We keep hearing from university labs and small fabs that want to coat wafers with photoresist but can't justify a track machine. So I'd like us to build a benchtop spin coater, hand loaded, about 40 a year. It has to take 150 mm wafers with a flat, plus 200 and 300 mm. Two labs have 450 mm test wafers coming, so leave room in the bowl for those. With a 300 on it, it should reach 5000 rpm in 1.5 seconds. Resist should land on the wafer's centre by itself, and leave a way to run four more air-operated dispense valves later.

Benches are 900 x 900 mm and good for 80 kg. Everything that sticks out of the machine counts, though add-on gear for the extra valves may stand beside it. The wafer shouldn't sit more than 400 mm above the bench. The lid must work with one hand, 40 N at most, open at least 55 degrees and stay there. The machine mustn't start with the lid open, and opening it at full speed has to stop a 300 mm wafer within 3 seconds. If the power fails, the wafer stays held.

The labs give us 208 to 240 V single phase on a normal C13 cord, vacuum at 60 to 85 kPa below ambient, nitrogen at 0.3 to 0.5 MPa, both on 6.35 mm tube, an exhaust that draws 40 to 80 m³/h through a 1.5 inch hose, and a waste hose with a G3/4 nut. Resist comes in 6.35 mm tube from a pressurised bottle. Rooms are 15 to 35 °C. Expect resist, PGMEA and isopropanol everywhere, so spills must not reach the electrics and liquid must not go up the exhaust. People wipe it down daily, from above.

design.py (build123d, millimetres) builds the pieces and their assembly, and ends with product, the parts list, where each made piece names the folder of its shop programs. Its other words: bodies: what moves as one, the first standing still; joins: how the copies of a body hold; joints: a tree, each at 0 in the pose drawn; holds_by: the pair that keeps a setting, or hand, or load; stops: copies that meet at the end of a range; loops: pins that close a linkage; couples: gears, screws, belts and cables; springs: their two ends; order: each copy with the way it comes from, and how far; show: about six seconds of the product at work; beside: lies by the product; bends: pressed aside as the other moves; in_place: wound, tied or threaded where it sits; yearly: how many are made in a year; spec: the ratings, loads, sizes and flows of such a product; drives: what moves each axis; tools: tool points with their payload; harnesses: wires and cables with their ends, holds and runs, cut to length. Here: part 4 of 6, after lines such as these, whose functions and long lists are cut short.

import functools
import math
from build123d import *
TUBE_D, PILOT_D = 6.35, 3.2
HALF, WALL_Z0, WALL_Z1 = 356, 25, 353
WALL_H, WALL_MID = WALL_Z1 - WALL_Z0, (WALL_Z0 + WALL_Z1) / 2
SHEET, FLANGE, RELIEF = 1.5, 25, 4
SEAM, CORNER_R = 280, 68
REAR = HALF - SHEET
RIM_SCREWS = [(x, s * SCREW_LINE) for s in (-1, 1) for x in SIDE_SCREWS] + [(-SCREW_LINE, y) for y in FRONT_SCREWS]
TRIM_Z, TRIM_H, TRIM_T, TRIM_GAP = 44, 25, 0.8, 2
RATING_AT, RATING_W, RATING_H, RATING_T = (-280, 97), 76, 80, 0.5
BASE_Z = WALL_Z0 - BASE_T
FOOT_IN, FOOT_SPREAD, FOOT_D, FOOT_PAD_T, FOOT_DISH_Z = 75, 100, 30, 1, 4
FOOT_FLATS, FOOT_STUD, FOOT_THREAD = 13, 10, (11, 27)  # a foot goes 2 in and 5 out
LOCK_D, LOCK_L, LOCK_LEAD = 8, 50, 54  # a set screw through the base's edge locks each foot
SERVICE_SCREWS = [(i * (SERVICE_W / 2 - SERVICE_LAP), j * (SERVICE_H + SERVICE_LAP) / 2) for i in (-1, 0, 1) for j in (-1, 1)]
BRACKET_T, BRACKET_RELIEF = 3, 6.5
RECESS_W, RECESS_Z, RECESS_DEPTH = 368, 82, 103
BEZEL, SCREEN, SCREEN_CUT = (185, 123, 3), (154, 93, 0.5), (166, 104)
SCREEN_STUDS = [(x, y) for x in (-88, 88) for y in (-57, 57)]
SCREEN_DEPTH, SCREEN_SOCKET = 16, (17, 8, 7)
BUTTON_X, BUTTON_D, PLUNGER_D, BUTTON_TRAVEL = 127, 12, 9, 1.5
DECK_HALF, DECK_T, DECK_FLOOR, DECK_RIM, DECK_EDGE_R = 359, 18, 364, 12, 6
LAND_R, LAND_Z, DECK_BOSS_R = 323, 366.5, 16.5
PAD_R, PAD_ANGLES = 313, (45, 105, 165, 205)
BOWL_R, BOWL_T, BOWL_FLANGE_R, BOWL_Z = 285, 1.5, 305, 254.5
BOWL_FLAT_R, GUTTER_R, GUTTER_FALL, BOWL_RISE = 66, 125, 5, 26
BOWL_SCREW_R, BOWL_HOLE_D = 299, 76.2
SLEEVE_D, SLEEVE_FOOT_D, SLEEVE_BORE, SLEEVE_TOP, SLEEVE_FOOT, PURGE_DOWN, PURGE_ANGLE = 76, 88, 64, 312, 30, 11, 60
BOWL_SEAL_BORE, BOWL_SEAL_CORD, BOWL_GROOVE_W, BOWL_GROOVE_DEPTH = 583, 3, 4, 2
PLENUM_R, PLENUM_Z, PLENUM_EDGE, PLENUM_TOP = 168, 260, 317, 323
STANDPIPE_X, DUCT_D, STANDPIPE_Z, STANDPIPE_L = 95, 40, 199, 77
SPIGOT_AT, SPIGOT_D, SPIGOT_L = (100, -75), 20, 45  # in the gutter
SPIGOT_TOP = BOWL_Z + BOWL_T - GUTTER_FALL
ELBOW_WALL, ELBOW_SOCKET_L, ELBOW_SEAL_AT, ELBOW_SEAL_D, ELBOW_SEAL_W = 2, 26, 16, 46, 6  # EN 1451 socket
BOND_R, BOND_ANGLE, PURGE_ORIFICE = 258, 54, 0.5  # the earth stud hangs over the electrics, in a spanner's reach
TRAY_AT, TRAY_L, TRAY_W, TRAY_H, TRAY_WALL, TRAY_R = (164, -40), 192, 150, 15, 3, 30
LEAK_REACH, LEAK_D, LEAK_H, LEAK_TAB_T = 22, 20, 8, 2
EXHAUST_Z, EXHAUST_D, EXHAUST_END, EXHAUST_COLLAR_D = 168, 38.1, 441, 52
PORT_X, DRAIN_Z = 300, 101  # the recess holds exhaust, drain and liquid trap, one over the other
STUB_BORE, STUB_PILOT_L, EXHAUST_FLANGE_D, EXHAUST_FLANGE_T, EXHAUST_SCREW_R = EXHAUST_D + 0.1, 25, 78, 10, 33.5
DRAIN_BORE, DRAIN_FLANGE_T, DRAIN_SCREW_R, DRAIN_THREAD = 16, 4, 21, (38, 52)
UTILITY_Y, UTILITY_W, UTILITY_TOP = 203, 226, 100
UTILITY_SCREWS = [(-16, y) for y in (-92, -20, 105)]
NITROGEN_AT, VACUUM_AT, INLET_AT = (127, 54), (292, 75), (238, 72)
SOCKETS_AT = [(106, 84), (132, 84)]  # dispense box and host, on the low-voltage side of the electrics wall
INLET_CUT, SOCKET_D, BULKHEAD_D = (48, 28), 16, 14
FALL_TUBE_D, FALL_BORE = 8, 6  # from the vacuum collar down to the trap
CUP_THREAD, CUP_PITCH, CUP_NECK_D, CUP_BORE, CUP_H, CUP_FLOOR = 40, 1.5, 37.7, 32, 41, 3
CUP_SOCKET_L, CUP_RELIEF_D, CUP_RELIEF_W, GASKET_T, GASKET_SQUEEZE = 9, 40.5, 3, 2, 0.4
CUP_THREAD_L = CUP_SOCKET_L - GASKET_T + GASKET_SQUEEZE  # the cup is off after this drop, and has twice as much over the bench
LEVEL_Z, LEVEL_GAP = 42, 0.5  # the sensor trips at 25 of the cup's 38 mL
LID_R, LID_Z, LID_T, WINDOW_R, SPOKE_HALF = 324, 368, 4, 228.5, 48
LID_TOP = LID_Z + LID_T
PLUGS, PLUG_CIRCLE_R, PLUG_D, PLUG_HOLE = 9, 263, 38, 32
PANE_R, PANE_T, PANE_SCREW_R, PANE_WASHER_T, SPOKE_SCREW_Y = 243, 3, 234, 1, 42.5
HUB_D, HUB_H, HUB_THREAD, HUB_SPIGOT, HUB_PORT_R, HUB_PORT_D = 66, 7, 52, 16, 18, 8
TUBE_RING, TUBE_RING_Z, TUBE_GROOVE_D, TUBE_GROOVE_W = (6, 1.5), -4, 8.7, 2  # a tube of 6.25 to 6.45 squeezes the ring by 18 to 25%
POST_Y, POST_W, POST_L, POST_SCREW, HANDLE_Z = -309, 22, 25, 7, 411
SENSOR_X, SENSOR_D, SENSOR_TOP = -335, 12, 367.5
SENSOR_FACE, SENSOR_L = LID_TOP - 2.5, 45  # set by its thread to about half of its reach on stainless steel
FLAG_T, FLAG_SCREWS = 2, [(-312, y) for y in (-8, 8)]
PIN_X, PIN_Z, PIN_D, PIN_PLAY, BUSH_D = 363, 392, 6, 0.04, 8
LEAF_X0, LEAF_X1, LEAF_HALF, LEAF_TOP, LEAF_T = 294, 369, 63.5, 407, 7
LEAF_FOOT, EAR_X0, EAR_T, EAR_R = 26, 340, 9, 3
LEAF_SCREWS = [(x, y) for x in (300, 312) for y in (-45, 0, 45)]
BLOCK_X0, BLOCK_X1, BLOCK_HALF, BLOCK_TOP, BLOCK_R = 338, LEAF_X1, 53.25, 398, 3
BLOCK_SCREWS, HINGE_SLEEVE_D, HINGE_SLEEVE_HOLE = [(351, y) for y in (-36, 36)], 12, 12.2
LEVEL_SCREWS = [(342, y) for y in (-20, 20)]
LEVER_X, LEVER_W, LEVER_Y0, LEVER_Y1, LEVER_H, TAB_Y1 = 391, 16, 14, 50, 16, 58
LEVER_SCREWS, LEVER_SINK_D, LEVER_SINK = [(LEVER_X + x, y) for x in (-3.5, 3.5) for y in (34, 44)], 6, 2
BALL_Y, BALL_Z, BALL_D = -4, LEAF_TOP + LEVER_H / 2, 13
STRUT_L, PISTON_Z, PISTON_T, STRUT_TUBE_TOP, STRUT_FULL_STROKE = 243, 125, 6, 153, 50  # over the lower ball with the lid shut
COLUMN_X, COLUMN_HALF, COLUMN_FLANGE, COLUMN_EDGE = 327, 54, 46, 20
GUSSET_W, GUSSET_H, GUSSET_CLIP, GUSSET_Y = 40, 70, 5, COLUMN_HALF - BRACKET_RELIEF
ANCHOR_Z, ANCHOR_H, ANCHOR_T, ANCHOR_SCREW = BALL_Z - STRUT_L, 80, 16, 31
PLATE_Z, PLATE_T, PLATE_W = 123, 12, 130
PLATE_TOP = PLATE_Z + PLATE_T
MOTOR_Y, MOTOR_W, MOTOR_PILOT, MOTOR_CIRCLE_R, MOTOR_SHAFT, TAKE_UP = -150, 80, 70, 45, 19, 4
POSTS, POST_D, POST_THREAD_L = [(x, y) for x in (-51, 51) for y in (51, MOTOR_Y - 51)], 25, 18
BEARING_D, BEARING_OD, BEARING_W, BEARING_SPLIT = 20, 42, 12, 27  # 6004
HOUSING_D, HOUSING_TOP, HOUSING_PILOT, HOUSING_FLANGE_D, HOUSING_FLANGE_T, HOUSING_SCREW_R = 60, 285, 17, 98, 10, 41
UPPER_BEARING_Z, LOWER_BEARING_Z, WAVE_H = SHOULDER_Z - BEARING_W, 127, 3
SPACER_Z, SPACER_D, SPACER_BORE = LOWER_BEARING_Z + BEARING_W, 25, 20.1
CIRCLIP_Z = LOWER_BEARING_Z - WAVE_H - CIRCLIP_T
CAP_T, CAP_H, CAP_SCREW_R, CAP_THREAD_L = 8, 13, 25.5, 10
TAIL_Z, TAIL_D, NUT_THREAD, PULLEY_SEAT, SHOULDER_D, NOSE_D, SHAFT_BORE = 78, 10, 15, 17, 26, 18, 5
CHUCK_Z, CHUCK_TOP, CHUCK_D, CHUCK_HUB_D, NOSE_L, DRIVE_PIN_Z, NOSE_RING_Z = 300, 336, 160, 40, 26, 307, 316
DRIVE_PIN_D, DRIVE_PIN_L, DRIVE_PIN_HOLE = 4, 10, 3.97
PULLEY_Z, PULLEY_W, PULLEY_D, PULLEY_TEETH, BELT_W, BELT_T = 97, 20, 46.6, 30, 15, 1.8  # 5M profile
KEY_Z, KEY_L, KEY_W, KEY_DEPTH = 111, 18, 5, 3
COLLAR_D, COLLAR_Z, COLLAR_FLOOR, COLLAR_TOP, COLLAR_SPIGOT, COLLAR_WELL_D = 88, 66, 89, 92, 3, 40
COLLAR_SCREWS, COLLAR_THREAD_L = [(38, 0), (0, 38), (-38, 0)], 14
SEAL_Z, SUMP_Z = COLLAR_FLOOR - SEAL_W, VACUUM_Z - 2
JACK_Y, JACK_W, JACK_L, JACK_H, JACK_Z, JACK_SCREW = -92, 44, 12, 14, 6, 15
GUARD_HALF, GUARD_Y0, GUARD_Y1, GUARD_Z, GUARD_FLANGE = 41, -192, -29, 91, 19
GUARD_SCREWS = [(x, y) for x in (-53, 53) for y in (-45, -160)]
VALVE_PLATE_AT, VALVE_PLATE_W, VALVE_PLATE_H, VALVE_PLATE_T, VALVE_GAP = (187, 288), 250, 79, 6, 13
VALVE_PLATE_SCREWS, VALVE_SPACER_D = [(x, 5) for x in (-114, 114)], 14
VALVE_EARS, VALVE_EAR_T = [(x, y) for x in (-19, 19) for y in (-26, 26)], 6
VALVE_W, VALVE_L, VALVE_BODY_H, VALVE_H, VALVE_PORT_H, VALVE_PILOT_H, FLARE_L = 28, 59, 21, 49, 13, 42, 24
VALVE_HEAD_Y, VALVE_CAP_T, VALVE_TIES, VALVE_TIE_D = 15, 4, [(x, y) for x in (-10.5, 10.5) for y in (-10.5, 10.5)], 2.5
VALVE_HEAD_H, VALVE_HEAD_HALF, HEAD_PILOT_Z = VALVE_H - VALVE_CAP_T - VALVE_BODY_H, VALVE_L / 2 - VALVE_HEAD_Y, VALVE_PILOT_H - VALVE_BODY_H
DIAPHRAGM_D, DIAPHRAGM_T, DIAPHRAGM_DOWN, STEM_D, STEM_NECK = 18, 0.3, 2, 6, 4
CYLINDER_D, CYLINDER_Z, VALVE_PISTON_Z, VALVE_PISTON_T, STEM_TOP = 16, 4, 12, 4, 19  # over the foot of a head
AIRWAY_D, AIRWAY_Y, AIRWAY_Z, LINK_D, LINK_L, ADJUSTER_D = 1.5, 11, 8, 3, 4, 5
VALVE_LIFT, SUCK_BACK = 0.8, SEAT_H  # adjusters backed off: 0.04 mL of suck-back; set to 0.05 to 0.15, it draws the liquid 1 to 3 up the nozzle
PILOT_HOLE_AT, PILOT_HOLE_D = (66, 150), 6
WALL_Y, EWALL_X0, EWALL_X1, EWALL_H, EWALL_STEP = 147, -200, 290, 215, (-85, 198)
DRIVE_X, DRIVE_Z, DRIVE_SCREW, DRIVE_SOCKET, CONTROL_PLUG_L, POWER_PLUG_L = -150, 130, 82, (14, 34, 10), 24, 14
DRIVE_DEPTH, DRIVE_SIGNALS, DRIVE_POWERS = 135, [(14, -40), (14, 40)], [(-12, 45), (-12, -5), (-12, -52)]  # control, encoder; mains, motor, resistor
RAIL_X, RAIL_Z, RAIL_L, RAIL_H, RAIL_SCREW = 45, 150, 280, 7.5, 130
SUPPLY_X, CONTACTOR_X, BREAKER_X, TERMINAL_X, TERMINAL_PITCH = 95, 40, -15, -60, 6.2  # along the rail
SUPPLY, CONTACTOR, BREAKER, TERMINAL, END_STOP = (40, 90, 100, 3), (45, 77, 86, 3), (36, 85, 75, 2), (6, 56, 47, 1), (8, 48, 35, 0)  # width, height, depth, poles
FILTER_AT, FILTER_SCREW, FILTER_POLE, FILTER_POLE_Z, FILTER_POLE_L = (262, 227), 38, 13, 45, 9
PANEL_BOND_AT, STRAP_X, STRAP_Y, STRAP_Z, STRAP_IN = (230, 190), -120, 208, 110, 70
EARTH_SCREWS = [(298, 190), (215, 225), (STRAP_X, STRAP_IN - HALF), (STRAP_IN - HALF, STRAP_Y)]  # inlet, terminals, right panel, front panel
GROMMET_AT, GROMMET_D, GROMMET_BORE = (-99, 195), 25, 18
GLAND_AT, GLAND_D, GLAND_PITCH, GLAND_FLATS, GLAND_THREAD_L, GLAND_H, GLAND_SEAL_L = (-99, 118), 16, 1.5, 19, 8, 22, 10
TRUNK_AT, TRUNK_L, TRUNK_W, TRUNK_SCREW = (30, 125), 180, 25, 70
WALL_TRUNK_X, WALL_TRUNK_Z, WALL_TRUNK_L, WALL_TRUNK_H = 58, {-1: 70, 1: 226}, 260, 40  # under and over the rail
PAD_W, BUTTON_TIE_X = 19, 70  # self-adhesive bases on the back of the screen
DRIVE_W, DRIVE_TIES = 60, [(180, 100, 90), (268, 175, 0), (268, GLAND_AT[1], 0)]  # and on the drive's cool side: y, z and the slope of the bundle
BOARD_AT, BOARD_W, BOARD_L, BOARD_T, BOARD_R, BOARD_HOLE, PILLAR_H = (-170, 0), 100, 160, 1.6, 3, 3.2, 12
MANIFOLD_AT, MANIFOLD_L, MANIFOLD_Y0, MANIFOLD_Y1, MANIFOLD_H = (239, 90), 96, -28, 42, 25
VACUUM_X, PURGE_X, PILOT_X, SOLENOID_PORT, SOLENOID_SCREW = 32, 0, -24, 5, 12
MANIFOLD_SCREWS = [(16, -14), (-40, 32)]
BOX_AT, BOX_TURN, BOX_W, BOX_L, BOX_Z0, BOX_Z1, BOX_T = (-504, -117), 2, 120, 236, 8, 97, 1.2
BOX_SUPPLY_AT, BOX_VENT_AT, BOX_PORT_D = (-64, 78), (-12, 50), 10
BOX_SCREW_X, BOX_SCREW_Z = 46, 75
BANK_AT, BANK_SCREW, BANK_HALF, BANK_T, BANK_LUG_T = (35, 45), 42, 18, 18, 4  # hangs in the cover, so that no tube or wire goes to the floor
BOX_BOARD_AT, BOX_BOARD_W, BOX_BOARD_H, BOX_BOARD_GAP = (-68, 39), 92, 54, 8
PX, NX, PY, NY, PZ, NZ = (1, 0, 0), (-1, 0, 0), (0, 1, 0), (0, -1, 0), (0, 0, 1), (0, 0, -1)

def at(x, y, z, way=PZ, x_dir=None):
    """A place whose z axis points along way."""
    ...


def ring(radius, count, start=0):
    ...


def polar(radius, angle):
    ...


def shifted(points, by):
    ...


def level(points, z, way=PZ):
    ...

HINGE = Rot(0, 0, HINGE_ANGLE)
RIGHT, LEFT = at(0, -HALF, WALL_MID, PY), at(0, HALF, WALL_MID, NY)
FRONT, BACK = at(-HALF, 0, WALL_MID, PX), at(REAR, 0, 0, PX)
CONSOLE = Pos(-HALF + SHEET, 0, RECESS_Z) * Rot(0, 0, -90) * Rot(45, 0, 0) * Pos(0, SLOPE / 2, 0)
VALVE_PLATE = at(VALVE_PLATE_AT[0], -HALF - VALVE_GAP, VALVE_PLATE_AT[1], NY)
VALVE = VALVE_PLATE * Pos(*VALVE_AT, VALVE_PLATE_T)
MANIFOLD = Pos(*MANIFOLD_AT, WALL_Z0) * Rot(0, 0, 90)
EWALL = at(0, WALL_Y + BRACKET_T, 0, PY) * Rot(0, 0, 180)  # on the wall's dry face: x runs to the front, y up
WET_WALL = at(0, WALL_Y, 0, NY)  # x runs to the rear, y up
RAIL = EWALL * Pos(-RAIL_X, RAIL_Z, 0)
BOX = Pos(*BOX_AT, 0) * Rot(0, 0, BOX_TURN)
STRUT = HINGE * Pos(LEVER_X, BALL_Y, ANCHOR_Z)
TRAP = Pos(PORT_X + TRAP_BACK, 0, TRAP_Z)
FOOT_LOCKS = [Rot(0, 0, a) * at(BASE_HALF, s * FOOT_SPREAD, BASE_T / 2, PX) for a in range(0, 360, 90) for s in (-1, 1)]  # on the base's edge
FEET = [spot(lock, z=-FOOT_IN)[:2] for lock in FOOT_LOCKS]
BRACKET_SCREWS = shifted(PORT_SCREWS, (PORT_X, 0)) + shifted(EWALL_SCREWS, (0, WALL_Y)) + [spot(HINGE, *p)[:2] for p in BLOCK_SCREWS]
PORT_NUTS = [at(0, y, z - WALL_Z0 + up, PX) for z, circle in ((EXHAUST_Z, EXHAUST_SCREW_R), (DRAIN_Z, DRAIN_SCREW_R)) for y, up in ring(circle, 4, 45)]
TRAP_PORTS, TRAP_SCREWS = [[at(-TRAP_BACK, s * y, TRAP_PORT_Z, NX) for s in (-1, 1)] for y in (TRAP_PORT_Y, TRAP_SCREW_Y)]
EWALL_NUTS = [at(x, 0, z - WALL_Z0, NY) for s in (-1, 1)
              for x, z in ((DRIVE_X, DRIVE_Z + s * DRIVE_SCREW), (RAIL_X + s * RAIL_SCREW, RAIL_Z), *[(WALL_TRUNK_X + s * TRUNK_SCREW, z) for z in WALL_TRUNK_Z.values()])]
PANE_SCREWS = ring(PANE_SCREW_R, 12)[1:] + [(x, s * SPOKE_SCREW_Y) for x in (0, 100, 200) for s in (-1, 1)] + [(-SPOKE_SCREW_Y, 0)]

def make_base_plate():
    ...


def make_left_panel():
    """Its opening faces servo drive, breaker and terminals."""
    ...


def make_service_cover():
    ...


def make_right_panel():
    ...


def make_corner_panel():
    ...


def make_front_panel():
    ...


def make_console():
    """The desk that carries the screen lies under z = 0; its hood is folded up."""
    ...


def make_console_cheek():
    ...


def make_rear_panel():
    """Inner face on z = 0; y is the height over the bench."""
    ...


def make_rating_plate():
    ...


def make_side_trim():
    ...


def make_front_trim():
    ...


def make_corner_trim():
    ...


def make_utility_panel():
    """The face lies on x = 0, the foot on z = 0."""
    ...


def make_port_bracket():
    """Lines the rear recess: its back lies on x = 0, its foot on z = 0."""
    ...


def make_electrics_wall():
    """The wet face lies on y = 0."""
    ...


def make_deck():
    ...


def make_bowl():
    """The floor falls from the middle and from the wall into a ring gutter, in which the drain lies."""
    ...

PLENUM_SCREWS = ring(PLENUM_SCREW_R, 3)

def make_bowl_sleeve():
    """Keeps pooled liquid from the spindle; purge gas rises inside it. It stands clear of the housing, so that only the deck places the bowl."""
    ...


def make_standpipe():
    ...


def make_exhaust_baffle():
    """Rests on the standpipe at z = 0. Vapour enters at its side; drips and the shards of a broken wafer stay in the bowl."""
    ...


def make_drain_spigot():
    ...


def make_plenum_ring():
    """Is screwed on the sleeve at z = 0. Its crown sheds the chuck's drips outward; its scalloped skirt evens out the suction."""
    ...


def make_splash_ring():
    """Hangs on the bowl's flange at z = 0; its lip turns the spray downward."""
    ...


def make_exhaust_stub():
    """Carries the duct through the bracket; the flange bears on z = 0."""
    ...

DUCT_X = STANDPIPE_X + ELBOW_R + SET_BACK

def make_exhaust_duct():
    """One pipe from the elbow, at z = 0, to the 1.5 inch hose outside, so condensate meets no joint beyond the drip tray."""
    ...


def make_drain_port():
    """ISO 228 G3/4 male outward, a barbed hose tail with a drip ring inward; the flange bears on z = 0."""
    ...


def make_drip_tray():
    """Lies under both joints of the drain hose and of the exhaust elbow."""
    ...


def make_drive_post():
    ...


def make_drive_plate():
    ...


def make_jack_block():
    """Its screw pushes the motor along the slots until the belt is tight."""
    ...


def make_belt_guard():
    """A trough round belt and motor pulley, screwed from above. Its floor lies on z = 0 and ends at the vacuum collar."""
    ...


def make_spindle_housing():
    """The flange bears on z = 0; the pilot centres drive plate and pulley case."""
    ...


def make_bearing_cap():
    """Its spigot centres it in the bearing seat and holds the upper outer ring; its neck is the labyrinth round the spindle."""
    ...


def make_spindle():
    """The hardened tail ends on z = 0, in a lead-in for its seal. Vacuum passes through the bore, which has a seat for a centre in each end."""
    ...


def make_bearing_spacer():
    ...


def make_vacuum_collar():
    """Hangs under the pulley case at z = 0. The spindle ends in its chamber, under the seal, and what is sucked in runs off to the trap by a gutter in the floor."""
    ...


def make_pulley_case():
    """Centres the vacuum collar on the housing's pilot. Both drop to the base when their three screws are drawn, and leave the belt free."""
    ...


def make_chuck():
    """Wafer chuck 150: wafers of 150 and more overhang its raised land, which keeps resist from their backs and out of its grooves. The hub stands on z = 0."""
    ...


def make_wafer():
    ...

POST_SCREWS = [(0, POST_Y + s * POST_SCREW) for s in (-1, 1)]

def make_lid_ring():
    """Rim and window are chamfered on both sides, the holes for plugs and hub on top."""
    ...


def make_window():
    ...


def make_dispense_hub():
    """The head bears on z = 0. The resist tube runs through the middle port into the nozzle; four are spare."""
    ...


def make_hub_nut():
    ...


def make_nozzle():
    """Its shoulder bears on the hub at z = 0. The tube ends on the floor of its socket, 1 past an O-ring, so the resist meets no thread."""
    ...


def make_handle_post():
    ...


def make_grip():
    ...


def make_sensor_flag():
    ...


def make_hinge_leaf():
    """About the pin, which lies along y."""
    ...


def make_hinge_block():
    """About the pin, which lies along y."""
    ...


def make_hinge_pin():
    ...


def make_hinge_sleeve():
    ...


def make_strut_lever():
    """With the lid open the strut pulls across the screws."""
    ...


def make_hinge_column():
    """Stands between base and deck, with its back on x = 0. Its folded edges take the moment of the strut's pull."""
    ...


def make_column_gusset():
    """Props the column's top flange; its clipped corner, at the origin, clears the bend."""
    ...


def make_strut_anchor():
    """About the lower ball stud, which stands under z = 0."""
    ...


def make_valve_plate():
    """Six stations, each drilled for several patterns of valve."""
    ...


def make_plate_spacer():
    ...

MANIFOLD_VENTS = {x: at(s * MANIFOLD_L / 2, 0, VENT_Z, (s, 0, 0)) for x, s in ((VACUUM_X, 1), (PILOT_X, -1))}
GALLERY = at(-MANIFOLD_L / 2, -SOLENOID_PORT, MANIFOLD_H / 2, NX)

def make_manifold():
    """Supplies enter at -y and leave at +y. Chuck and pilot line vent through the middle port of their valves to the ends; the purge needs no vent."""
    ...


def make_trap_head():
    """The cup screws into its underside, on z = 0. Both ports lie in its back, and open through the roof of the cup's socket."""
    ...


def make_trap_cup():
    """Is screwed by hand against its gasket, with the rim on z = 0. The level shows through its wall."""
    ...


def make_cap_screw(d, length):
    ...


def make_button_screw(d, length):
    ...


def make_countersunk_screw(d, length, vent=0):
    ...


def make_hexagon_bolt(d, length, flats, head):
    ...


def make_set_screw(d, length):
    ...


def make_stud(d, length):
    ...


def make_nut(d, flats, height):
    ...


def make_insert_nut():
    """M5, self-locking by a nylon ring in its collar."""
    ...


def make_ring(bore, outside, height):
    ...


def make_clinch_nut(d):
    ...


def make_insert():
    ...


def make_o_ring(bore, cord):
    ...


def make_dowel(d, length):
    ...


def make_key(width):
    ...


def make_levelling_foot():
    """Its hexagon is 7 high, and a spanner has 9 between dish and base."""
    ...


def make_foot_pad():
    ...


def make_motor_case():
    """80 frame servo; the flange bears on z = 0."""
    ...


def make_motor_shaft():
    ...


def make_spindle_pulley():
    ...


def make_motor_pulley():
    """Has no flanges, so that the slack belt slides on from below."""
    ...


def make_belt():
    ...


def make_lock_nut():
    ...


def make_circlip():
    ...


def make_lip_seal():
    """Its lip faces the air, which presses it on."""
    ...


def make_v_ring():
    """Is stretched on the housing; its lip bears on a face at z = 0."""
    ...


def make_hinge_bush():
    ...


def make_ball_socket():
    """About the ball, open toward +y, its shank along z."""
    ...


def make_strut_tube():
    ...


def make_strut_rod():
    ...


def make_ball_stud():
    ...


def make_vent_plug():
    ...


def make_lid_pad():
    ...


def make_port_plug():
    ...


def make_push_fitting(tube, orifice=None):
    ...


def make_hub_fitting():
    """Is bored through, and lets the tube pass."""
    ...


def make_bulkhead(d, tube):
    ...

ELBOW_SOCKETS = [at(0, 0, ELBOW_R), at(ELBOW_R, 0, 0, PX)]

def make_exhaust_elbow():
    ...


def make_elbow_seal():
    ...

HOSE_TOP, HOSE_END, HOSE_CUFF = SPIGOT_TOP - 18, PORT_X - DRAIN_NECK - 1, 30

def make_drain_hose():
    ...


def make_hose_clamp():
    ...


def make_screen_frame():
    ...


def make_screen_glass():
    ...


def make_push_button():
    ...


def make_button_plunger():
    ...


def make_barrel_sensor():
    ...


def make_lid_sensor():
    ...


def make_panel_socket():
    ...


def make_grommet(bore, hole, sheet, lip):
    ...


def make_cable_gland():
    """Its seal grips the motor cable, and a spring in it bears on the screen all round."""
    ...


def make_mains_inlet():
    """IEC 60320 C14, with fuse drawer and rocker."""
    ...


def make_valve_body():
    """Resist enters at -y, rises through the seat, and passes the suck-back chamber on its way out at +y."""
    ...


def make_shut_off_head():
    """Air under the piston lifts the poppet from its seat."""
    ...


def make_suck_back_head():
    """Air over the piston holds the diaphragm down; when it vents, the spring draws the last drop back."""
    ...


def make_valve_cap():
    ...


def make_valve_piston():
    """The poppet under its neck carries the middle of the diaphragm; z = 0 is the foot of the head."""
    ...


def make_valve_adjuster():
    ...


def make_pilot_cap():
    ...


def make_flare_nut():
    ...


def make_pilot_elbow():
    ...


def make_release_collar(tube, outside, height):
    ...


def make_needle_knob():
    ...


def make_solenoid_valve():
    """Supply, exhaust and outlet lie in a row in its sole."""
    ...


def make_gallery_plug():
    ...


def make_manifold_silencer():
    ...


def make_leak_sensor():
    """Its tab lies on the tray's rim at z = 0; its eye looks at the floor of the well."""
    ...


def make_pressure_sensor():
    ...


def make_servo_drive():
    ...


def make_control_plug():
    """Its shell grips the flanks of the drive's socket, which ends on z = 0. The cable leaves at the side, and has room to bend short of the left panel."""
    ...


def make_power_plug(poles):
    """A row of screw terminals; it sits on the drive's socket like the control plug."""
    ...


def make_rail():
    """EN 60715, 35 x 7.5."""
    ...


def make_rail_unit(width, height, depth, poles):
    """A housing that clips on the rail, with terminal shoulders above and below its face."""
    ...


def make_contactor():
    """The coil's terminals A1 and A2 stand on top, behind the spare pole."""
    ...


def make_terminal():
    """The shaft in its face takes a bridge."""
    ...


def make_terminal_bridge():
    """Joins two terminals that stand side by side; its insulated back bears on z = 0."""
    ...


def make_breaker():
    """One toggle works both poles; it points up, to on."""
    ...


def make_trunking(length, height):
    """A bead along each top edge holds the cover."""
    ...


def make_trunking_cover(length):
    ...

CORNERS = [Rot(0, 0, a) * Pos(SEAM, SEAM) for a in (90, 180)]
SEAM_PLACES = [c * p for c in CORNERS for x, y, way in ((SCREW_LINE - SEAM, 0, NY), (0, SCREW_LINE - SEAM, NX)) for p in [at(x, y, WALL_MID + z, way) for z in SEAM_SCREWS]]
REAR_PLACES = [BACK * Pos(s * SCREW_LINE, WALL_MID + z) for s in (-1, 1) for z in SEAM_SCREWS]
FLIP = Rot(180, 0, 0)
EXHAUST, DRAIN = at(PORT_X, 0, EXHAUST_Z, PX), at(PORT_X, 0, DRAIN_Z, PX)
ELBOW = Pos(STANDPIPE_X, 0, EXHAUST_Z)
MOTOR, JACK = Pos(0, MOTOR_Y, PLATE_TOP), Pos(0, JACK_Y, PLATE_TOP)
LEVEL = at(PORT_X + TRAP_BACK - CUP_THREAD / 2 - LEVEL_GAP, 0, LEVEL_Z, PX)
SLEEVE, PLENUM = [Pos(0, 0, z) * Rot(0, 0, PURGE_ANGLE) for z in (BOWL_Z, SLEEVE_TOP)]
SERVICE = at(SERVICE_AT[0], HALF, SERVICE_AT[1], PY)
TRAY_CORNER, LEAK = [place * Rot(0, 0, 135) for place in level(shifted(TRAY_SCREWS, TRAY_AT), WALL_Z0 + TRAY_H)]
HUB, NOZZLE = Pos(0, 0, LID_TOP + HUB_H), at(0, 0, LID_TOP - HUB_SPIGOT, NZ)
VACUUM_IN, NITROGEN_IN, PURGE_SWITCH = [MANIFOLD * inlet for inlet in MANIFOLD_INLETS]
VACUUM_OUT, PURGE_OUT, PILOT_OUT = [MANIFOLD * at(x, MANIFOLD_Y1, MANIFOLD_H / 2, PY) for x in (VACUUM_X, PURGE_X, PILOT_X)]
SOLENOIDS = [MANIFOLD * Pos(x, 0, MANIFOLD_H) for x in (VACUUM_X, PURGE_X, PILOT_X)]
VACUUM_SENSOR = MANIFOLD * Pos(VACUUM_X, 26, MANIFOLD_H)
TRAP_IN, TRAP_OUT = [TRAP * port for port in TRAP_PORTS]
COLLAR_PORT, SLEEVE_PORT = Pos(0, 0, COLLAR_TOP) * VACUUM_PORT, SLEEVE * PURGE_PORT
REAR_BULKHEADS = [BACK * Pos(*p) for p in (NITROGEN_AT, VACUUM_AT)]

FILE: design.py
VALVE_PORTS = [VALVE * at(0, s * VALVE_L / 2, VALVE_PORT_H, (0, s, 0)) for s in (1, -1)]
VALVE_PILOTS = [VALVE * at(0, s * VALVE_L / 2, VALVE_PILOT_H, (0, s, 0)) for s in (1, -1)]
VALVE_HEADS = SHUT_OFF, SUCK = [VALVE * Rot(0, 0, a) * Pos(0, VALVE_HEAD_Y, VALVE_BODY_H) for a in (180, 0)]
VALVE_SPRINGS, VALVE_SPRING_L = [SHUT_OFF * at(0, 0, VALVE_HEAD_H, NZ), SUCK * Pos(0, 0, CYLINDER_Z)], VALVE_PISTON_Z - CYLINDER_Z
TERMINALS_X = [TERMINAL_X - TERMINAL_PITCH * k for k in range(7)]  # a bridged pair for each line, and three for earth
END_STOPS_X = (SUPPLY_X + 24.2, TERMINALS_X[-1] - 7.2)
CONTROL_PLUGS, POWER_PLUGS = [[EWALL * Pos(x - DRIVE_X, y + DRIVE_Z, DRIVE_DEPTH + DRIVE_SOCKET[2]) for x, y in sockets] for sockets in (DRIVE_SIGNALS, DRIVE_POWERS)]
WALL_TRUNKS = [EWALL * Pos(-WALL_TRUNK_X, z) for z in WALL_TRUNK_Z.values()]
FILTER_LINE, FILTER_LOAD = [[Pos(*FILTER_AT) * at(s * FILTER_POLE, end * (FILTER_SCREW - 7), FILTER_POLE_Z, (0, end, 0), (-end, 0, 0)) for s in (1, -1)] for end in (1, -1)]
BOWL_SLOPE = (BOWL_RISE + GUTTER_FALL) / (BOWL_R + BOWL_T - GUTTER_R)
BOWL_BOND = Rot(0, 0, BOND_ANGLE) * at(BOND_R, 0, BOWL_Z - GUTTER_FALL + BOWL_SLOPE * (BOND_R - GUTTER_R), (BOWL_SLOPE, 0, -1), PY)
BONDS = [BOWL_BOND, at(PANEL_BOND_AT[0], HALF - SHEET, PANEL_BOND_AT[1], NY, NZ), at(REAR, *PANEL_BOND_AT, NX, NZ),
         at(STRAP_X, SHEET - HALF, STRAP_Z, PY, PZ), at(SHEET - HALF, STRAP_Y, STRAP_Z, PX, PZ)]  # bowl; left, rear, right and front panel
EARTH_POINTS = [at(x, y, WALL_Z0, PZ, way) for (x, y), way in zip(EARTH_SCREWS, (PY, NY, NY, NX))]
LUGS = EARTH_POINTS + [bond * Pos(0, 0, 1) * Rot(0, 0, 180) for bond in BONDS]
BUTTONS = START, STOP = [CONSOLE * Pos(*p) for p in ring(BUTTON_X, 2)]
PILOT_HOLE = at(PILOT_HOLE_AT[0], -HALF, PILOT_HOLE_AT[1], NY)
BOX_SCREWS = [BOX * at(x, s * BOX_L / 2, BOX_SCREW_Z, (0, s, 0)) for s in (-1, 1) for x in (-BOX_SCREW_X, BOX_SCREW_X)]
GLAND = WET_WALL * Pos(*GLAND_AT)
TIE_BASES = [CONSOLE * at(s * BUTTON_TIE_X, 0, -SCREEN_DEPTH, NZ, PY) for s in (1, -1)] + [at(DRIVE_X + DRIVE_W / 2, y, z, PX, PZ) * Rot(0, 0, slope) for y, z, slope in DRIVE_TIES]
BANK = BOX * at(*BANK_AT, BOX_Z1 - BOX_T - BOX_BOARD_GAP, NZ)
BOX_BOARD = BOX * at(BOX_T + BOX_BOARD_GAP + BOARD_T - BOX_W / 2, *BOX_BOARD_AT, NX, NY)
BRANCH = Pos(429, 232, 8.5) * Rot(0, 0, 18)
WALL_PLUG, CORD_SOCKET, SIGNAL_PLUG = Pos(-661, 202) * Rot(0, 0, -104), Pos(-582, -7) * Rot(0, 0, -139), Pos(-470, 43) * Rot(0, 0, -160)


def box_face(points):
    return [BOX * at(-BOX_W / 2, y, z, NX) for y, z in points]


def each(places, piece):
    return [place * piece for place in places]


def lifted(places, z, flip=False):
    return [place * Pos(0, 0, z) * (FLIP if flip else Location()) for place in places]


def on(place, points, z=0, way=PZ):
    return [place * p for p in level(points, z, way)]


if __name__ == "__main__":
    assembly = Compound(children=[
        Pos(0, 0, BASE_Z) * make_base_plate(),  # Base plate-1
        *each(level(FEET, 0), make_levelling_foot()),  # Foot
        *each(level(FEET, 0), make_foot_pad()),  # Foot pad
        *each(lifted([Pos(0, 0, BASE_Z) * lock for lock in FOOT_LOCKS], FOOT_STUD / 2 + LOCK_L - FOOT_IN), make_set_screw(LOCK_D, LOCK_L)),  # Foot set screw
        RIGHT * make_right_panel(),  # Right panel-1
        LEFT * make_left_panel(),  # Left panel-1
        SERVICE * make_service_cover(),  # Service cover-1
        *each(on(SERVICE, SERVICE_SCREWS, -SHEET, NZ), make_clinch_nut(4)),  # Cover nut
        *each(on(SERVICE, SERVICE_SCREWS, SHEET), make_ring(4.3, 8, 0.5)),  # Cover lock washer
        *each(on(SERVICE, SERVICE_SCREWS, SHEET + 0.5), make_button_screw(4, 8)),  # Cover screw
        *each(lifted(CORNERS, WALL_MID), make_corner_panel()),  # Corner panel
        FRONT * make_front_panel(),  # Front panel-1
        CONSOLE * make_console(),  # Console-1
        *each([at(SHEET - HALF, y, RECESS_Z + RECESS_DEPTH, NY) for y in (-RECESS_W / 2, RECESS_W / 2 + SHEET)], make_console_cheek()),  # Console cheek
        BACK * make_rear_panel(),  # Rear panel-1
        BACK * Pos(*RATING_AT, SHEET) * make_rating_plate(),  # Rating plate-1
        *each([at((REAR - SEAM) / 2, s * HALF, TRIM_Z + TRIM_H / 2, (0, s, 0)) for s in (-1, 1)], make_side_trim()),  # Side trim
        at(-HALF, 0, TRIM_Z + TRIM_H / 2, NX) * make_front_trim(),  # Front trim-1
        *each(lifted(CORNERS, TRIM_Z), make_corner_trim()),  # Corner trim
        *each(level(RIM_SCREWS, WALL_Z0 + SHEET), make_button_screw(4, 10)),  # Panel screw
        *each(lifted(SEAM_PLACES, SHEET), make_ring(4.3, 8, 0.5)),  # Seam lock washer
        *each(lifted(SEAM_PLACES, SHEET + 0.5), make_button_screw(4, 8)),  # Seam screw
        *each(lifted(SEAM_PLACES, -SHEET, True), make_clinch_nut(4)),  # Seam nut
        *each(lifted(REAR_PLACES, SHEET), make_button_screw(5, 8)),  # Rear screw
        *each(lifted(REAR_PLACES, -SHEET, True), make_clinch_nut(5)),  # Rear nut
        CONSOLE * make_screen_frame(),  # Screen frame-1
        CONSOLE * Pos(0, 0, BEZEL[2]) * make_screen_glass(),  # Screen glass-1
        *each(on(CONSOLE, SCREEN_STUDS, -SHEET, NZ), make_nut(3, 5.5, 2.4)),  # Screen nut
        START * make_push_button(),  # Start button-1
        START * make_button_plunger(),  # Start plunger-1
        STOP * make_push_button(),  # Stop button-1
        STOP * make_button_plunger(),  # Stop plunger-1
        *each(lifted(BUTTONS, -SHEET, True), make_nut(BUTTON_D, 18, 6)),  # Button nut

        Pos(0, 0, WALL_Z1) * make_deck(),  # Deck-1
        *each(level(RIM_SCREWS, WALL_Z1, NZ), make_insert()),  # Deck insert
        *each(level(RIM_SCREWS, WALL_Z1 - SHEET, NZ), make_button_screw(4, 8)),  # Deck screw
        *each(level([polar(PAD_R, a) for a in PAD_ANGLES], LAND_Z), make_lid_pad()),  # Lid pad
        HINGE * Pos(SENSOR_X, 0, SENSOR_FACE) * make_lid_sensor(),  # Lid sensor-1
        HINGE * at(SENSOR_X, 0, WALL_Z1, NZ) * make_nut(SENSOR_D, 18, 6),  # Sensor nut-1
        Pos(0, 0, BOWL_Z) * make_bowl(),  # Bowl-1
        Pos(0, 0, DECK_FLOOR - BOWL_T - BOWL_GROOVE_DEPTH / 2) * make_o_ring(BOWL_SEAL_BORE, BOWL_SEAL_CORD),  # Bowl seal-1
        SLEEVE * make_bowl_sleeve(),  # Bowl sleeve-1
        Pos(0, 0, BOWL_Z - SLEEVE_FOOT) * make_v_ring(),  # Sleeve V-ring-1
        Pos(STANDPIPE_X, 0, STANDPIPE_Z) * make_standpipe(),  # Standpipe-1
        Pos(STANDPIPE_X, 0, STANDPIPE_Z + STANDPIPE_L) * make_exhaust_baffle(),  # Exhaust baffle-1
        Pos(*SPIGOT_AT, SPIGOT_TOP - SPIGOT_L) * make_drain_spigot(),  # Drain spigot-1
        *each(level(ring(BOWL_SCREW_R, 6), DECK_FLOOR - BOWL_T), make_insert()),  # Bowl insert
        *each(level(ring(BOWL_SCREW_R, 6), DECK_FLOOR), make_button_screw(4, 8)),  # Bowl screw
        PLENUM * make_plenum_ring(),  # Plenum ring-1
        *each(on(PLENUM, PLENUM_SCREWS, PLENUM_TOP - SLEEVE_TOP), make_countersunk_screw(4, 16)),  # Plenum screw
        Pos(0, 0, DECK_FLOOR) * make_splash_ring(),  # Splash ring-1
        Pos(PORT_X, 0, WALL_Z0) * make_port_bracket(),  # Port bracket-1
        *each(lifted([Pos(PORT_X, 0, WALL_Z0) * p for p in PORT_NUTS], -BRACKET_T, True), make_clinch_nut(4)),  # Bracket nut
        EXHAUST * make_exhaust_stub(),  # Exhaust stub-1
        *each(on(EXHAUST, ring(EXHAUST_SCREW_R, 4, 45), EXHAUST_FLANGE_T), make_button_screw(4, 16)),  # Stub screw
        at(DUCT_X, 0, EXHAUST_Z, PX) * make_exhaust_duct(),  # Exhaust duct-1
        ELBOW * make_exhaust_elbow(),  # Exhaust elbow-1
        *each(lifted([ELBOW * socket for socket in ELBOW_SOCKETS], ELBOW_SEAL_AT), make_elbow_seal()),  # Elbow seal
        DRAIN * make_drain_port(),  # Drain port-1
        *each(on(DRAIN, ring(DRAIN_SCREW_R, 4, 45), DRAIN_FLANGE_T), make_button_screw(4, 10)),  # Drain screw
        Pos(0, 0, 0) * make_drain_hose(),  # Drain hose-1
        *each([Pos(*SPIGOT_AT, HOSE_TOP - 12), at(HOSE_END - 11, 0, DRAIN_Z, PX, PZ)], make_hose_clamp()),  # Hose clamp
        Pos(*TRAY_AT, WALL_Z0) * make_drip_tray(),  # Drip tray-1
        LEAK * make_leak_sensor(),  # Leak sensor-1
        *each([TRAY_CORNER, LEAK * Pos(0, 0, LEAK_TAB_T)], make_cap_screw(4, 25)),  # Tray screw

        *each(level(POSTS, WALL_Z0), make_drive_post()),  # Drive post
        *each(level(POSTS, BASE_Z, NZ) + level(POSTS, PLATE_TOP), make_cap_screw(8, 25)),  # Post screw
        Pos(0, 0, PLATE_Z) * make_drive_plate(),  # Drive plate-1
        Pos(0, 0, PLATE_TOP) * make_spindle_housing(),  # Spindle housing-1
        *each(level(ring(HOUSING_SCREW_R, 4, 45), PLATE_TOP + HOUSING_FLANGE_T), make_cap_screw(6, 20)),  # Housing screw
        Pos(0, 0, HOUSING_TOP) * make_bearing_cap(),  # Bearing cap-1
        *each(level(ring(CAP_SCREW_R, 4), HOUSING_TOP + CAP_T), make_cap_screw(3, 16)),  # Cap screw
        *each([Pos(0, 0, UPPER_BEARING_Z), Pos(0, 0, LOWER_BEARING_Z)], make_ring(BEARING_SPLIT + 0.1, BEARING_OD, BEARING_W)),  # Bearing outer ring
        *each([Pos(0, 0, UPPER_BEARING_Z), Pos(0, 0, LOWER_BEARING_Z)], make_ring(BEARING_D, BEARING_SPLIT, BEARING_W)),  # Bearing inner ring
        Pos(0, 0, LOWER_BEARING_Z - WAVE_H) * make_ring(35, BEARING_OD - 0.5, WAVE_H),  # Wave spring-1
        Pos(0, 0, CIRCLIP_Z) * make_circlip(),  # Circlip-1
        Pos(0, 0, TAIL_Z) * make_spindle(),  # Spindle-1
        Pos(0, 0, SPACER_Z) * make_bearing_spacer(),  # Bearing spacer-1
        Pos(PULLEY_SEAT / 2 - KEY_DEPTH, 0, KEY_Z) * make_key(KEY_W),  # Spindle key-1
        Pos(0, 0, PULLEY_Z) * make_spindle_pulley(),  # Spindle pulley-1
        at(0, 0, PULLEY_Z, NZ) * make_lock_nut(),  # Lock nut-1

        Pos(0, 0, COLLAR_TOP) * make_pulley_case(),  # Pulley case-1
        Pos(0, 0, COLLAR_TOP) * make_vacuum_collar(),  # Vacuum collar-1
        Pos(0, 0, SEAL_Z) * make_lip_seal(),  # Lip seal-1
        *each(level(COLLAR_SCREWS, PLATE_TOP + HOUSING_FLANGE_T), make_cap_screw(5, 65)),  # Collar screw
        *each([at(s * (SHOULDER_D / 2 - DRIVE_PIN_L), 0, DRIVE_PIN_Z, (s, 0, 0)) for s in (1, -1)], make_dowel(DRIVE_PIN_D, DRIVE_PIN_L)),  # Drive pin
        Pos(0, 0, NOSE_RING_Z) * make_o_ring(14, 2),  # Chuck O-ring-1
        Pos(0, 0, CHUCK_Z) * make_chuck(),  # Chuck-1
        Pos(0, 0, CHUCK_TOP - 1) * make_countersunk_screw(6, 20, 2),  # Vented screw-1
        Pos(0, 0, CHUCK_TOP) * make_wafer(),  # Wafer-1
        MOTOR * make_motor_case(),  # Motor case-1
        MOTOR * make_motor_shaft(),  # Motor shaft-1
        Pos(MOTOR_SHAFT / 2 - 3.5, MOTOR_Y, KEY_Z) * make_key(6),  # Motor key-1
        Pos(0, MOTOR_Y, PULLEY_Z) * make_motor_pulley(),  # Motor pulley-1
        at(0, MOTOR_Y + MOTOR_SHAFT / 2 + 8, PULLEY_Z + PULLEY_W + 5, PY) * make_set_screw(4, 8),  # Pulley set screw-1
        *each(on(MOTOR, ring(MOTOR_CIRCLE_R, 4, 45), 8), make_cap_screw(5, 30)),  # Motor screw
        *each(on(MOTOR, ring(MOTOR_CIRCLE_R, 4, 45), -PLATE_T, NZ), make_ring(5.3, 10, 1)),  # Motor washer
        *each(on(MOTOR, ring(MOTOR_CIRCLE_R, 4, 45), -PLATE_T - 1, NZ), make_insert_nut()),  # Motor nut
        Pos(0, MOTOR_Y / 2, PULLEY_Z + PULLEY_W / 2) * make_belt(),  # Belt-1
        JACK * make_jack_block(),  # Jack block-1
        *each(on(JACK, ring(JACK_SCREW, 2), JACK_H), make_cap_screw(5, 25)),  # Jack block screw
        at(0, MOTOR_Y + MOTOR_W / 2 + 35, PLATE_TOP + JACK_Z, PY) * make_hexagon_bolt(5, 35, 8, 3.5),  # Jack screw-1
        JACK * at(0, JACK_L / 2, JACK_Z, PY) * make_nut(5, 8, 4.7),  # Jack nut-1
        Pos(0, 0, GUARD_Z) * make_belt_guard(),  # Belt guard-1
        *each(level(GUARD_SCREWS, PLATE_Z - SHEET, NZ), make_clinch_nut(4)),  # Guard nut
        *each(level(GUARD_SCREWS, PLATE_TOP), make_cap_screw(4, 20)),  # Guard screw

        Pos(0, 0, LID_Z) * make_lid_ring(),  # Lid ring-1
        Pos(0, 0, LID_Z - PANE_T) * make_window(),  # Window-1
        *each(level(PANE_SCREWS, LID_Z - PANE_T, NZ), make_ring(3.2, 7, PANE_WASHER_T)),  # Window washer
        *each(level(PANE_SCREWS, LID_Z - PANE_T - PANE_WASHER_T, NZ), make_button_screw(3, 8)),  # Window screw
        *each(level(ring(PLUG_CIRCLE_R, PLUGS), LID_TOP), make_vent_plug()),  # Vent plug
        Pos(0, 0, LID_TOP) * make_dispense_hub(),  # Dispense hub-1
        at(0, 0, LID_Z - PANE_T, NZ) * make_hub_nut(),  # Hub nut-1
        NOZZLE * make_nozzle(),  # Nozzle-1
        NOZZLE * Pos(0, 0, TUBE_RING_Z) * make_o_ring(*TUBE_RING),  # Nozzle O-ring-1
        HUB * make_hub_fitting(),  # Hub fitting-1
        HUB * Pos(0, 0, 4.5) * make_release_collar(TUBE_D, 18, 3.5),  # Hub fitting collar-1
        *each(on(HUB, ring(HUB_PORT_R, 4, 45)), make_port_plug()),  # Port plug
        HINGE * Pos(0, POST_Y, LID_TOP) * make_handle_post(),  # Handle post-1
        HINGE * at(0, POST_Y - POST_L / 2, HANDLE_Z, NY) * make_grip(),  # Grip-1
        HINGE * at(0, POST_Y - POST_L / 2 - 17, HANDLE_Z, NY) * make_stud(8, 30),  # Grip stud-1
        *each(on(HINGE, LEAF_SCREWS + POST_SCREWS, LID_Z, NZ), make_countersunk_screw(4, 12)),  # Lid screw
        HINGE * Pos(SENSOR_X, 0, LID_TOP) * make_sensor_flag(),  # Sensor flag-1
        *each(on(HINGE, FLAG_SCREWS, LID_TOP + FLAG_T), make_cap_screw(3, 6)),  # Flag screw
        HINGE * Pos(PIN_X, 0, PIN_Z) * make_hinge_leaf(),  # Hinge leaf-1
        HINGE * Pos(PIN_X, 0, PIN_Z) * make_hinge_block(),  # Hinge block-1
        HINGE * at(PIN_X, 0, PIN_Z, PY) * make_hinge_pin(),  # Hinge pin-1
        HINGE * at(PIN_X, 0, PIN_Z - PIN_D / 2 - 10, NZ) * make_set_screw(4, 10),  # Pin set screw-1
        *each([HINGE * at(PIN_X, s * (LEAF_HALF - EAR_T), PIN_Z, (0, -s, 0)) for s in (-1, 1)], make_hinge_bush()),  # Hinge bush
        *each(on(HINGE, LEVEL_SCREWS, BLOCK_TOP + 8), make_set_screw(4, 8)),  # Levelling screw
        *each(on(HINGE, BLOCK_SCREWS, WALL_Z1), make_hinge_sleeve()),  # Hinge sleeve
        *each(on(HINGE, BLOCK_SCREWS, WALL_Z1 - BRACKET_T, NZ), make_cap_screw(6, 25)),  # Hinge screw
        HINGE * Pos(LEVER_X, LEVER_Y0, LEAF_TOP) * make_strut_lever(),  # Strut lever-1
        *each(on(HINGE, LEVER_SCREWS, LEAF_TOP + LEVER_H - LEVER_SINK), make_cap_screw(3, 20)),  # Lever screw
        HINGE * Pos(COLUMN_X, 0, WALL_Z0) * make_hinge_column(),  # Hinge column-1
        *each([HINGE * at(COLUMN_X + BRACKET_T, y, WALL_Z1 - BRACKET_T, NY) for y in (GUSSET_Y, BRACKET_T - GUSSET_Y)], make_column_gusset()),  # Column gusset
        HINGE * at(LEVER_X, LEVER_Y0, ANCHOR_Z, PY) * make_strut_anchor(),  # Strut anchor-1
        *each([HINGE * at(COLUMN_X, LEVER_Y0 + ANCHOR_T / 2, ANCHOR_Z + s * ANCHOR_SCREW, NX) for s in (-1, 1)], make_cap_screw(6, 16)),  # Anchor screw
        *each([HINGE * at(LEVER_X, LEVER_Y0, z, NY) for z in (ANCHOR_Z, BALL_Z)], make_ball_stud()),  # Ball stud
        *each([STRUT, STRUT * Pos(0, 0, STRUT_L) * Rot(0, 180, 0)], make_ball_socket()),  # Ball socket
        STRUT * make_strut_tube(),  # Strut tube-1
        STRUT * Pos(0, 0, STRUT_L) * make_strut_rod(),  # Strut rod-1

        VALVE_PLATE * make_valve_plate(),  # Valve plate-1
        *each(on(VALVE_PLATE, VALVE_PLATE_SCREWS, -VALVE_GAP), make_plate_spacer()),  # Plate spacer
        *each(on(VALVE_PLATE, VALVE_PLATE_SCREWS, VALVE_PLATE_T), make_button_screw(5, 25)),  # Plate screw
        *each(on(VALVE_PLATE, VALVE_PLATE_SCREWS, -VALVE_GAP - SHEET, NZ), make_clinch_nut(5)),  # Plate nut
        VALVE * make_valve_body(),  # Valve body-1
        SHUT_OFF * make_shut_off_head(),  # Shut-off head-1
        SUCK * make_suck_back_head(),  # Suck-back head-1
        VALVE * at(0, -LINK_L / 2, VALVE_BODY_H + AIRWAY_Z, PY) * make_ring(AIRWAY_D, LINK_D, LINK_L),  # Pilot link-1
        *each(lifted(VALVE_HEADS, -DIAPHRAGM_DOWN), make_ring(STEM_NECK, DIAPHRAGM_D, DIAPHRAGM_T)),  # Valve diaphragm
        *each(VALVE_HEADS, make_valve_piston()),  # Valve piston
        *each(lifted(VALVE_HEADS, VALVE_PISTON_Z + VALVE_PISTON_T / 2), make_o_ring(CYLINDER_D - 3, 1.5)),  # Piston O-ring
        *each(VALVE_SPRINGS, make_ring(10, 12, VALVE_SPRING_L)),  # Valve spring
        *each(lifted(VALVE_HEADS, VALVE_HEAD_H), make_valve_cap()),  # Valve cap
        *each([p for head in VALVE_HEADS for p in on(head, VALVE_TIES, VALVE_HEAD_H + VALVE_CAP_T - VALVE_TIE_D)], make_cap_screw(VALVE_TIE_D, 30)),  # Valve tie screw
        *each([SHUT_OFF * Pos(0, 0, STEM_TOP + VALVE_LIFT), SUCK * Pos(0, 0, STEM_TOP)], make_valve_adjuster()),  # Valve adjuster
        *each(lifted(VALVE_HEADS, VALVE_HEAD_H + VALVE_CAP_T + 3), make_nut(ADJUSTER_D, 11, 3)),  # Adjuster nut
        *each(VALVE_PORTS, make_flare_nut()),  # Flare nut
        *each(VALVE_PILOTS, make_pilot_elbow()),  # Pilot elbow
        VALVE_PILOTS[0] * at(17, 0, 10, PX) * make_release_collar(PILOT_D, 8, 3),  # Pilot collar-1
        VALVE_PILOTS[1] * at(17, 0, 10, PX) * make_pilot_cap(),  # Pilot cap-1
        VALVE_PILOTS[0] * Pos(0, 0, 15) * make_needle_knob(),  # Needle knob-1
        *each(on(VALVE, VALVE_EARS, VALVE_EAR_T), make_cap_screw(3, 12)),  # Valve screw
        PILOT_HOLE * make_grommet(PILOT_D, PILOT_HOLE_D, SHEET, 1),  # Pilot grommet-1

        *each(level(BRACKET_SCREWS, WALL_Z0 + BRACKET_T), make_cap_screw(5, 12)),  # Bracket screw
        Pos(REAR, UTILITY_Y, WALL_Z0) * make_utility_panel(),  # Utility panel-1
        *each(level(shifted(UTILITY_SCREWS, (REAR, UTILITY_Y)), WALL_Z0 + SHEET), make_button_screw(4, 10)),  # Utility screw
        *each(REAR_BULKHEADS, make_bulkhead(BULKHEAD_D, TUBE_D)),  # Bulkhead
        *each(lifted(REAR_BULKHEADS, -SHEET, True) + lifted(box_face([BOX_SUPPLY_AT]), -BOX_T, True), make_nut(BULKHEAD_D, 17, 4)),  # Bulkhead nut
        BACK * Pos(*INLET_AT) * make_mains_inlet(),  # Mains inlet-1
        *each(on(BACK, SOCKETS_AT), make_panel_socket()),  # Signal socket
        *each(on(BACK, SOCKETS_AT, -SHEET, NZ), make_nut(SOCKET_D, 19, 3)),  # Socket nut
        MANIFOLD * make_manifold(),  # Manifold-1
        *each(on(MANIFOLD, MANIFOLD_SCREWS, MANIFOLD_H), make_cap_screw(4, 35)),  # Manifold screw
        SOLENOIDS[0] * make_solenoid_valve(),  # Vacuum solenoid valve-1
        *each(SOLENOIDS[1:], make_solenoid_valve()),  # Solenoid valve
        *each([MANIFOLD * vent for vent in MANIFOLD_VENTS.values()], make_manifold_silencer()),  # Manifold silencer
        MANIFOLD * GALLERY * make_gallery_plug(),  # Gallery plug-1
        *each([p for s in SOLENOIDS for p in on(s, ring(SOLENOID_SCREW, 2, 90), 15)], make_cap_screw(3, 20)),  # Solenoid screw
        VACUUM_SENSOR * make_pressure_sensor(),  # Vacuum sensor-1
        PURGE_SWITCH * make_pressure_sensor(),  # Purge switch-1
        VACUUM_IN * make_push_fitting(TUBE_D),  # Check valve-1
        *each([NITROGEN_IN, VACUUM_OUT, TRAP_OUT, SLEEVE_PORT], make_push_fitting(TUBE_D)),  # Tube fitting
        *each([COLLAR_PORT, TRAP_IN], make_push_fitting(FALL_TUBE_D, FALL_BORE)),  # Large tube fitting
        PURGE_OUT * make_push_fitting(TUBE_D, PURGE_ORIFICE),  # Purge restrictor-1
        PILOT_OUT * make_push_fitting(PILOT_D),  # Pilot fitting-1
        TRAP * make_trap_head(),  # Trap head-1
        TRAP * Pos(0, 0, CUP_SOCKET_L - GASKET_T) * make_ring(CUP_BORE, CUP_THREAD, GASKET_T),  # Trap gasket-1
        TRAP * Pos(0, 0, CUP_THREAD_L) * make_trap_cup(),  # Trap cup-1
        *each(lifted([TRAP * place for place in TRAP_SCREWS], BRACKET_T), make_button_screw(4, 10)),  # Trap screw
        LEVEL * make_barrel_sensor(),  # Level sensor-1
        at(PORT_X - BRACKET_T, 0, LEVEL_Z, NX) * make_nut(SENSOR_D, 18, 6),  # Sensor nut-2
        Pos(0, WALL_Y, WALL_Z0) * make_electrics_wall(),  # Electrics wall-1
        *each([Pos(0, WALL_Y, WALL_Z0) * p for p in EWALL_NUTS], make_clinch_nut(4)),  # Wall nut
        EWALL * Pos(-GROMMET_AT[0], GROMMET_AT[1]) * make_grommet(GROMMET_BORE, GROMMET_D, BRACKET_T, 2),  # Grommet-1
        GLAND * make_cable_gland(),  # Cable gland-1
        GLAND * at(0, 0, -BRACKET_T, NZ) * make_nut(GLAND_D, GLAND_FLATS, 3),  # Gland nut-1
        EWALL * Pos(-DRIVE_X, DRIVE_Z) * make_servo_drive(),  # Servo drive-1
        *each(CONTROL_PLUGS, make_control_plug()),  # Control plug
        *each(POWER_PLUGS[::2], make_power_plug(3)),  # Power plug
        POWER_PLUGS[1] * make_power_plug(4),  # Motor plug-1
        *each(on(EWALL, shifted(ring(DRIVE_SCREW, 2, 90), (-DRIVE_X, DRIVE_Z)), 4), make_button_screw(4, 10)),  # Wall screw
        RAIL * make_rail(),  # Rail-1
        *each(on(RAIL, ring(RAIL_SCREW, 2), 1), make_button_screw(4, 8)),  # Rail screw
        RAIL * Pos(SUPPLY_X, 0) * make_rail_unit(*SUPPLY),  # Power supply-1
        RAIL * Pos(CONTACTOR_X, 0) * make_contactor(),  # Contactor-1
        RAIL * Pos(BREAKER_X, 0) * make_breaker(),  # Breaker-1
        *each([RAIL * Pos(x, 0) for x in TERMINALS_X[:4]], make_terminal()),  # Terminal
        *each([RAIL * Pos(x - TERMINAL_PITCH / 2, 0, TERMINAL[2]) for x in TERMINALS_X[:4:2]], make_terminal_bridge()),  # Terminal bridge
        *each([RAIL * Pos(x, 0) for x in TERMINALS_X[4:]], make_terminal()),  # Earth terminal
        *each([RAIL * Pos(x, 0) for x in END_STOPS_X], make_rail_unit(*END_STOP)),  # Rail end stop
        *each(WALL_TRUNKS, make_trunking(WALL_TRUNK_L, WALL_TRUNK_H)),  # Wall trunking
        *each(lifted(WALL_TRUNKS, WALL_TRUNK_H), make_trunking_cover(WALL_TRUNK_L)),  # Wall trunking cover
        *each([p for trunk in WALL_TRUNKS for p in on(trunk, ring(TRUNK_SCREW, 2), 2)], make_button_screw(4, 8)),  # Trunking screw
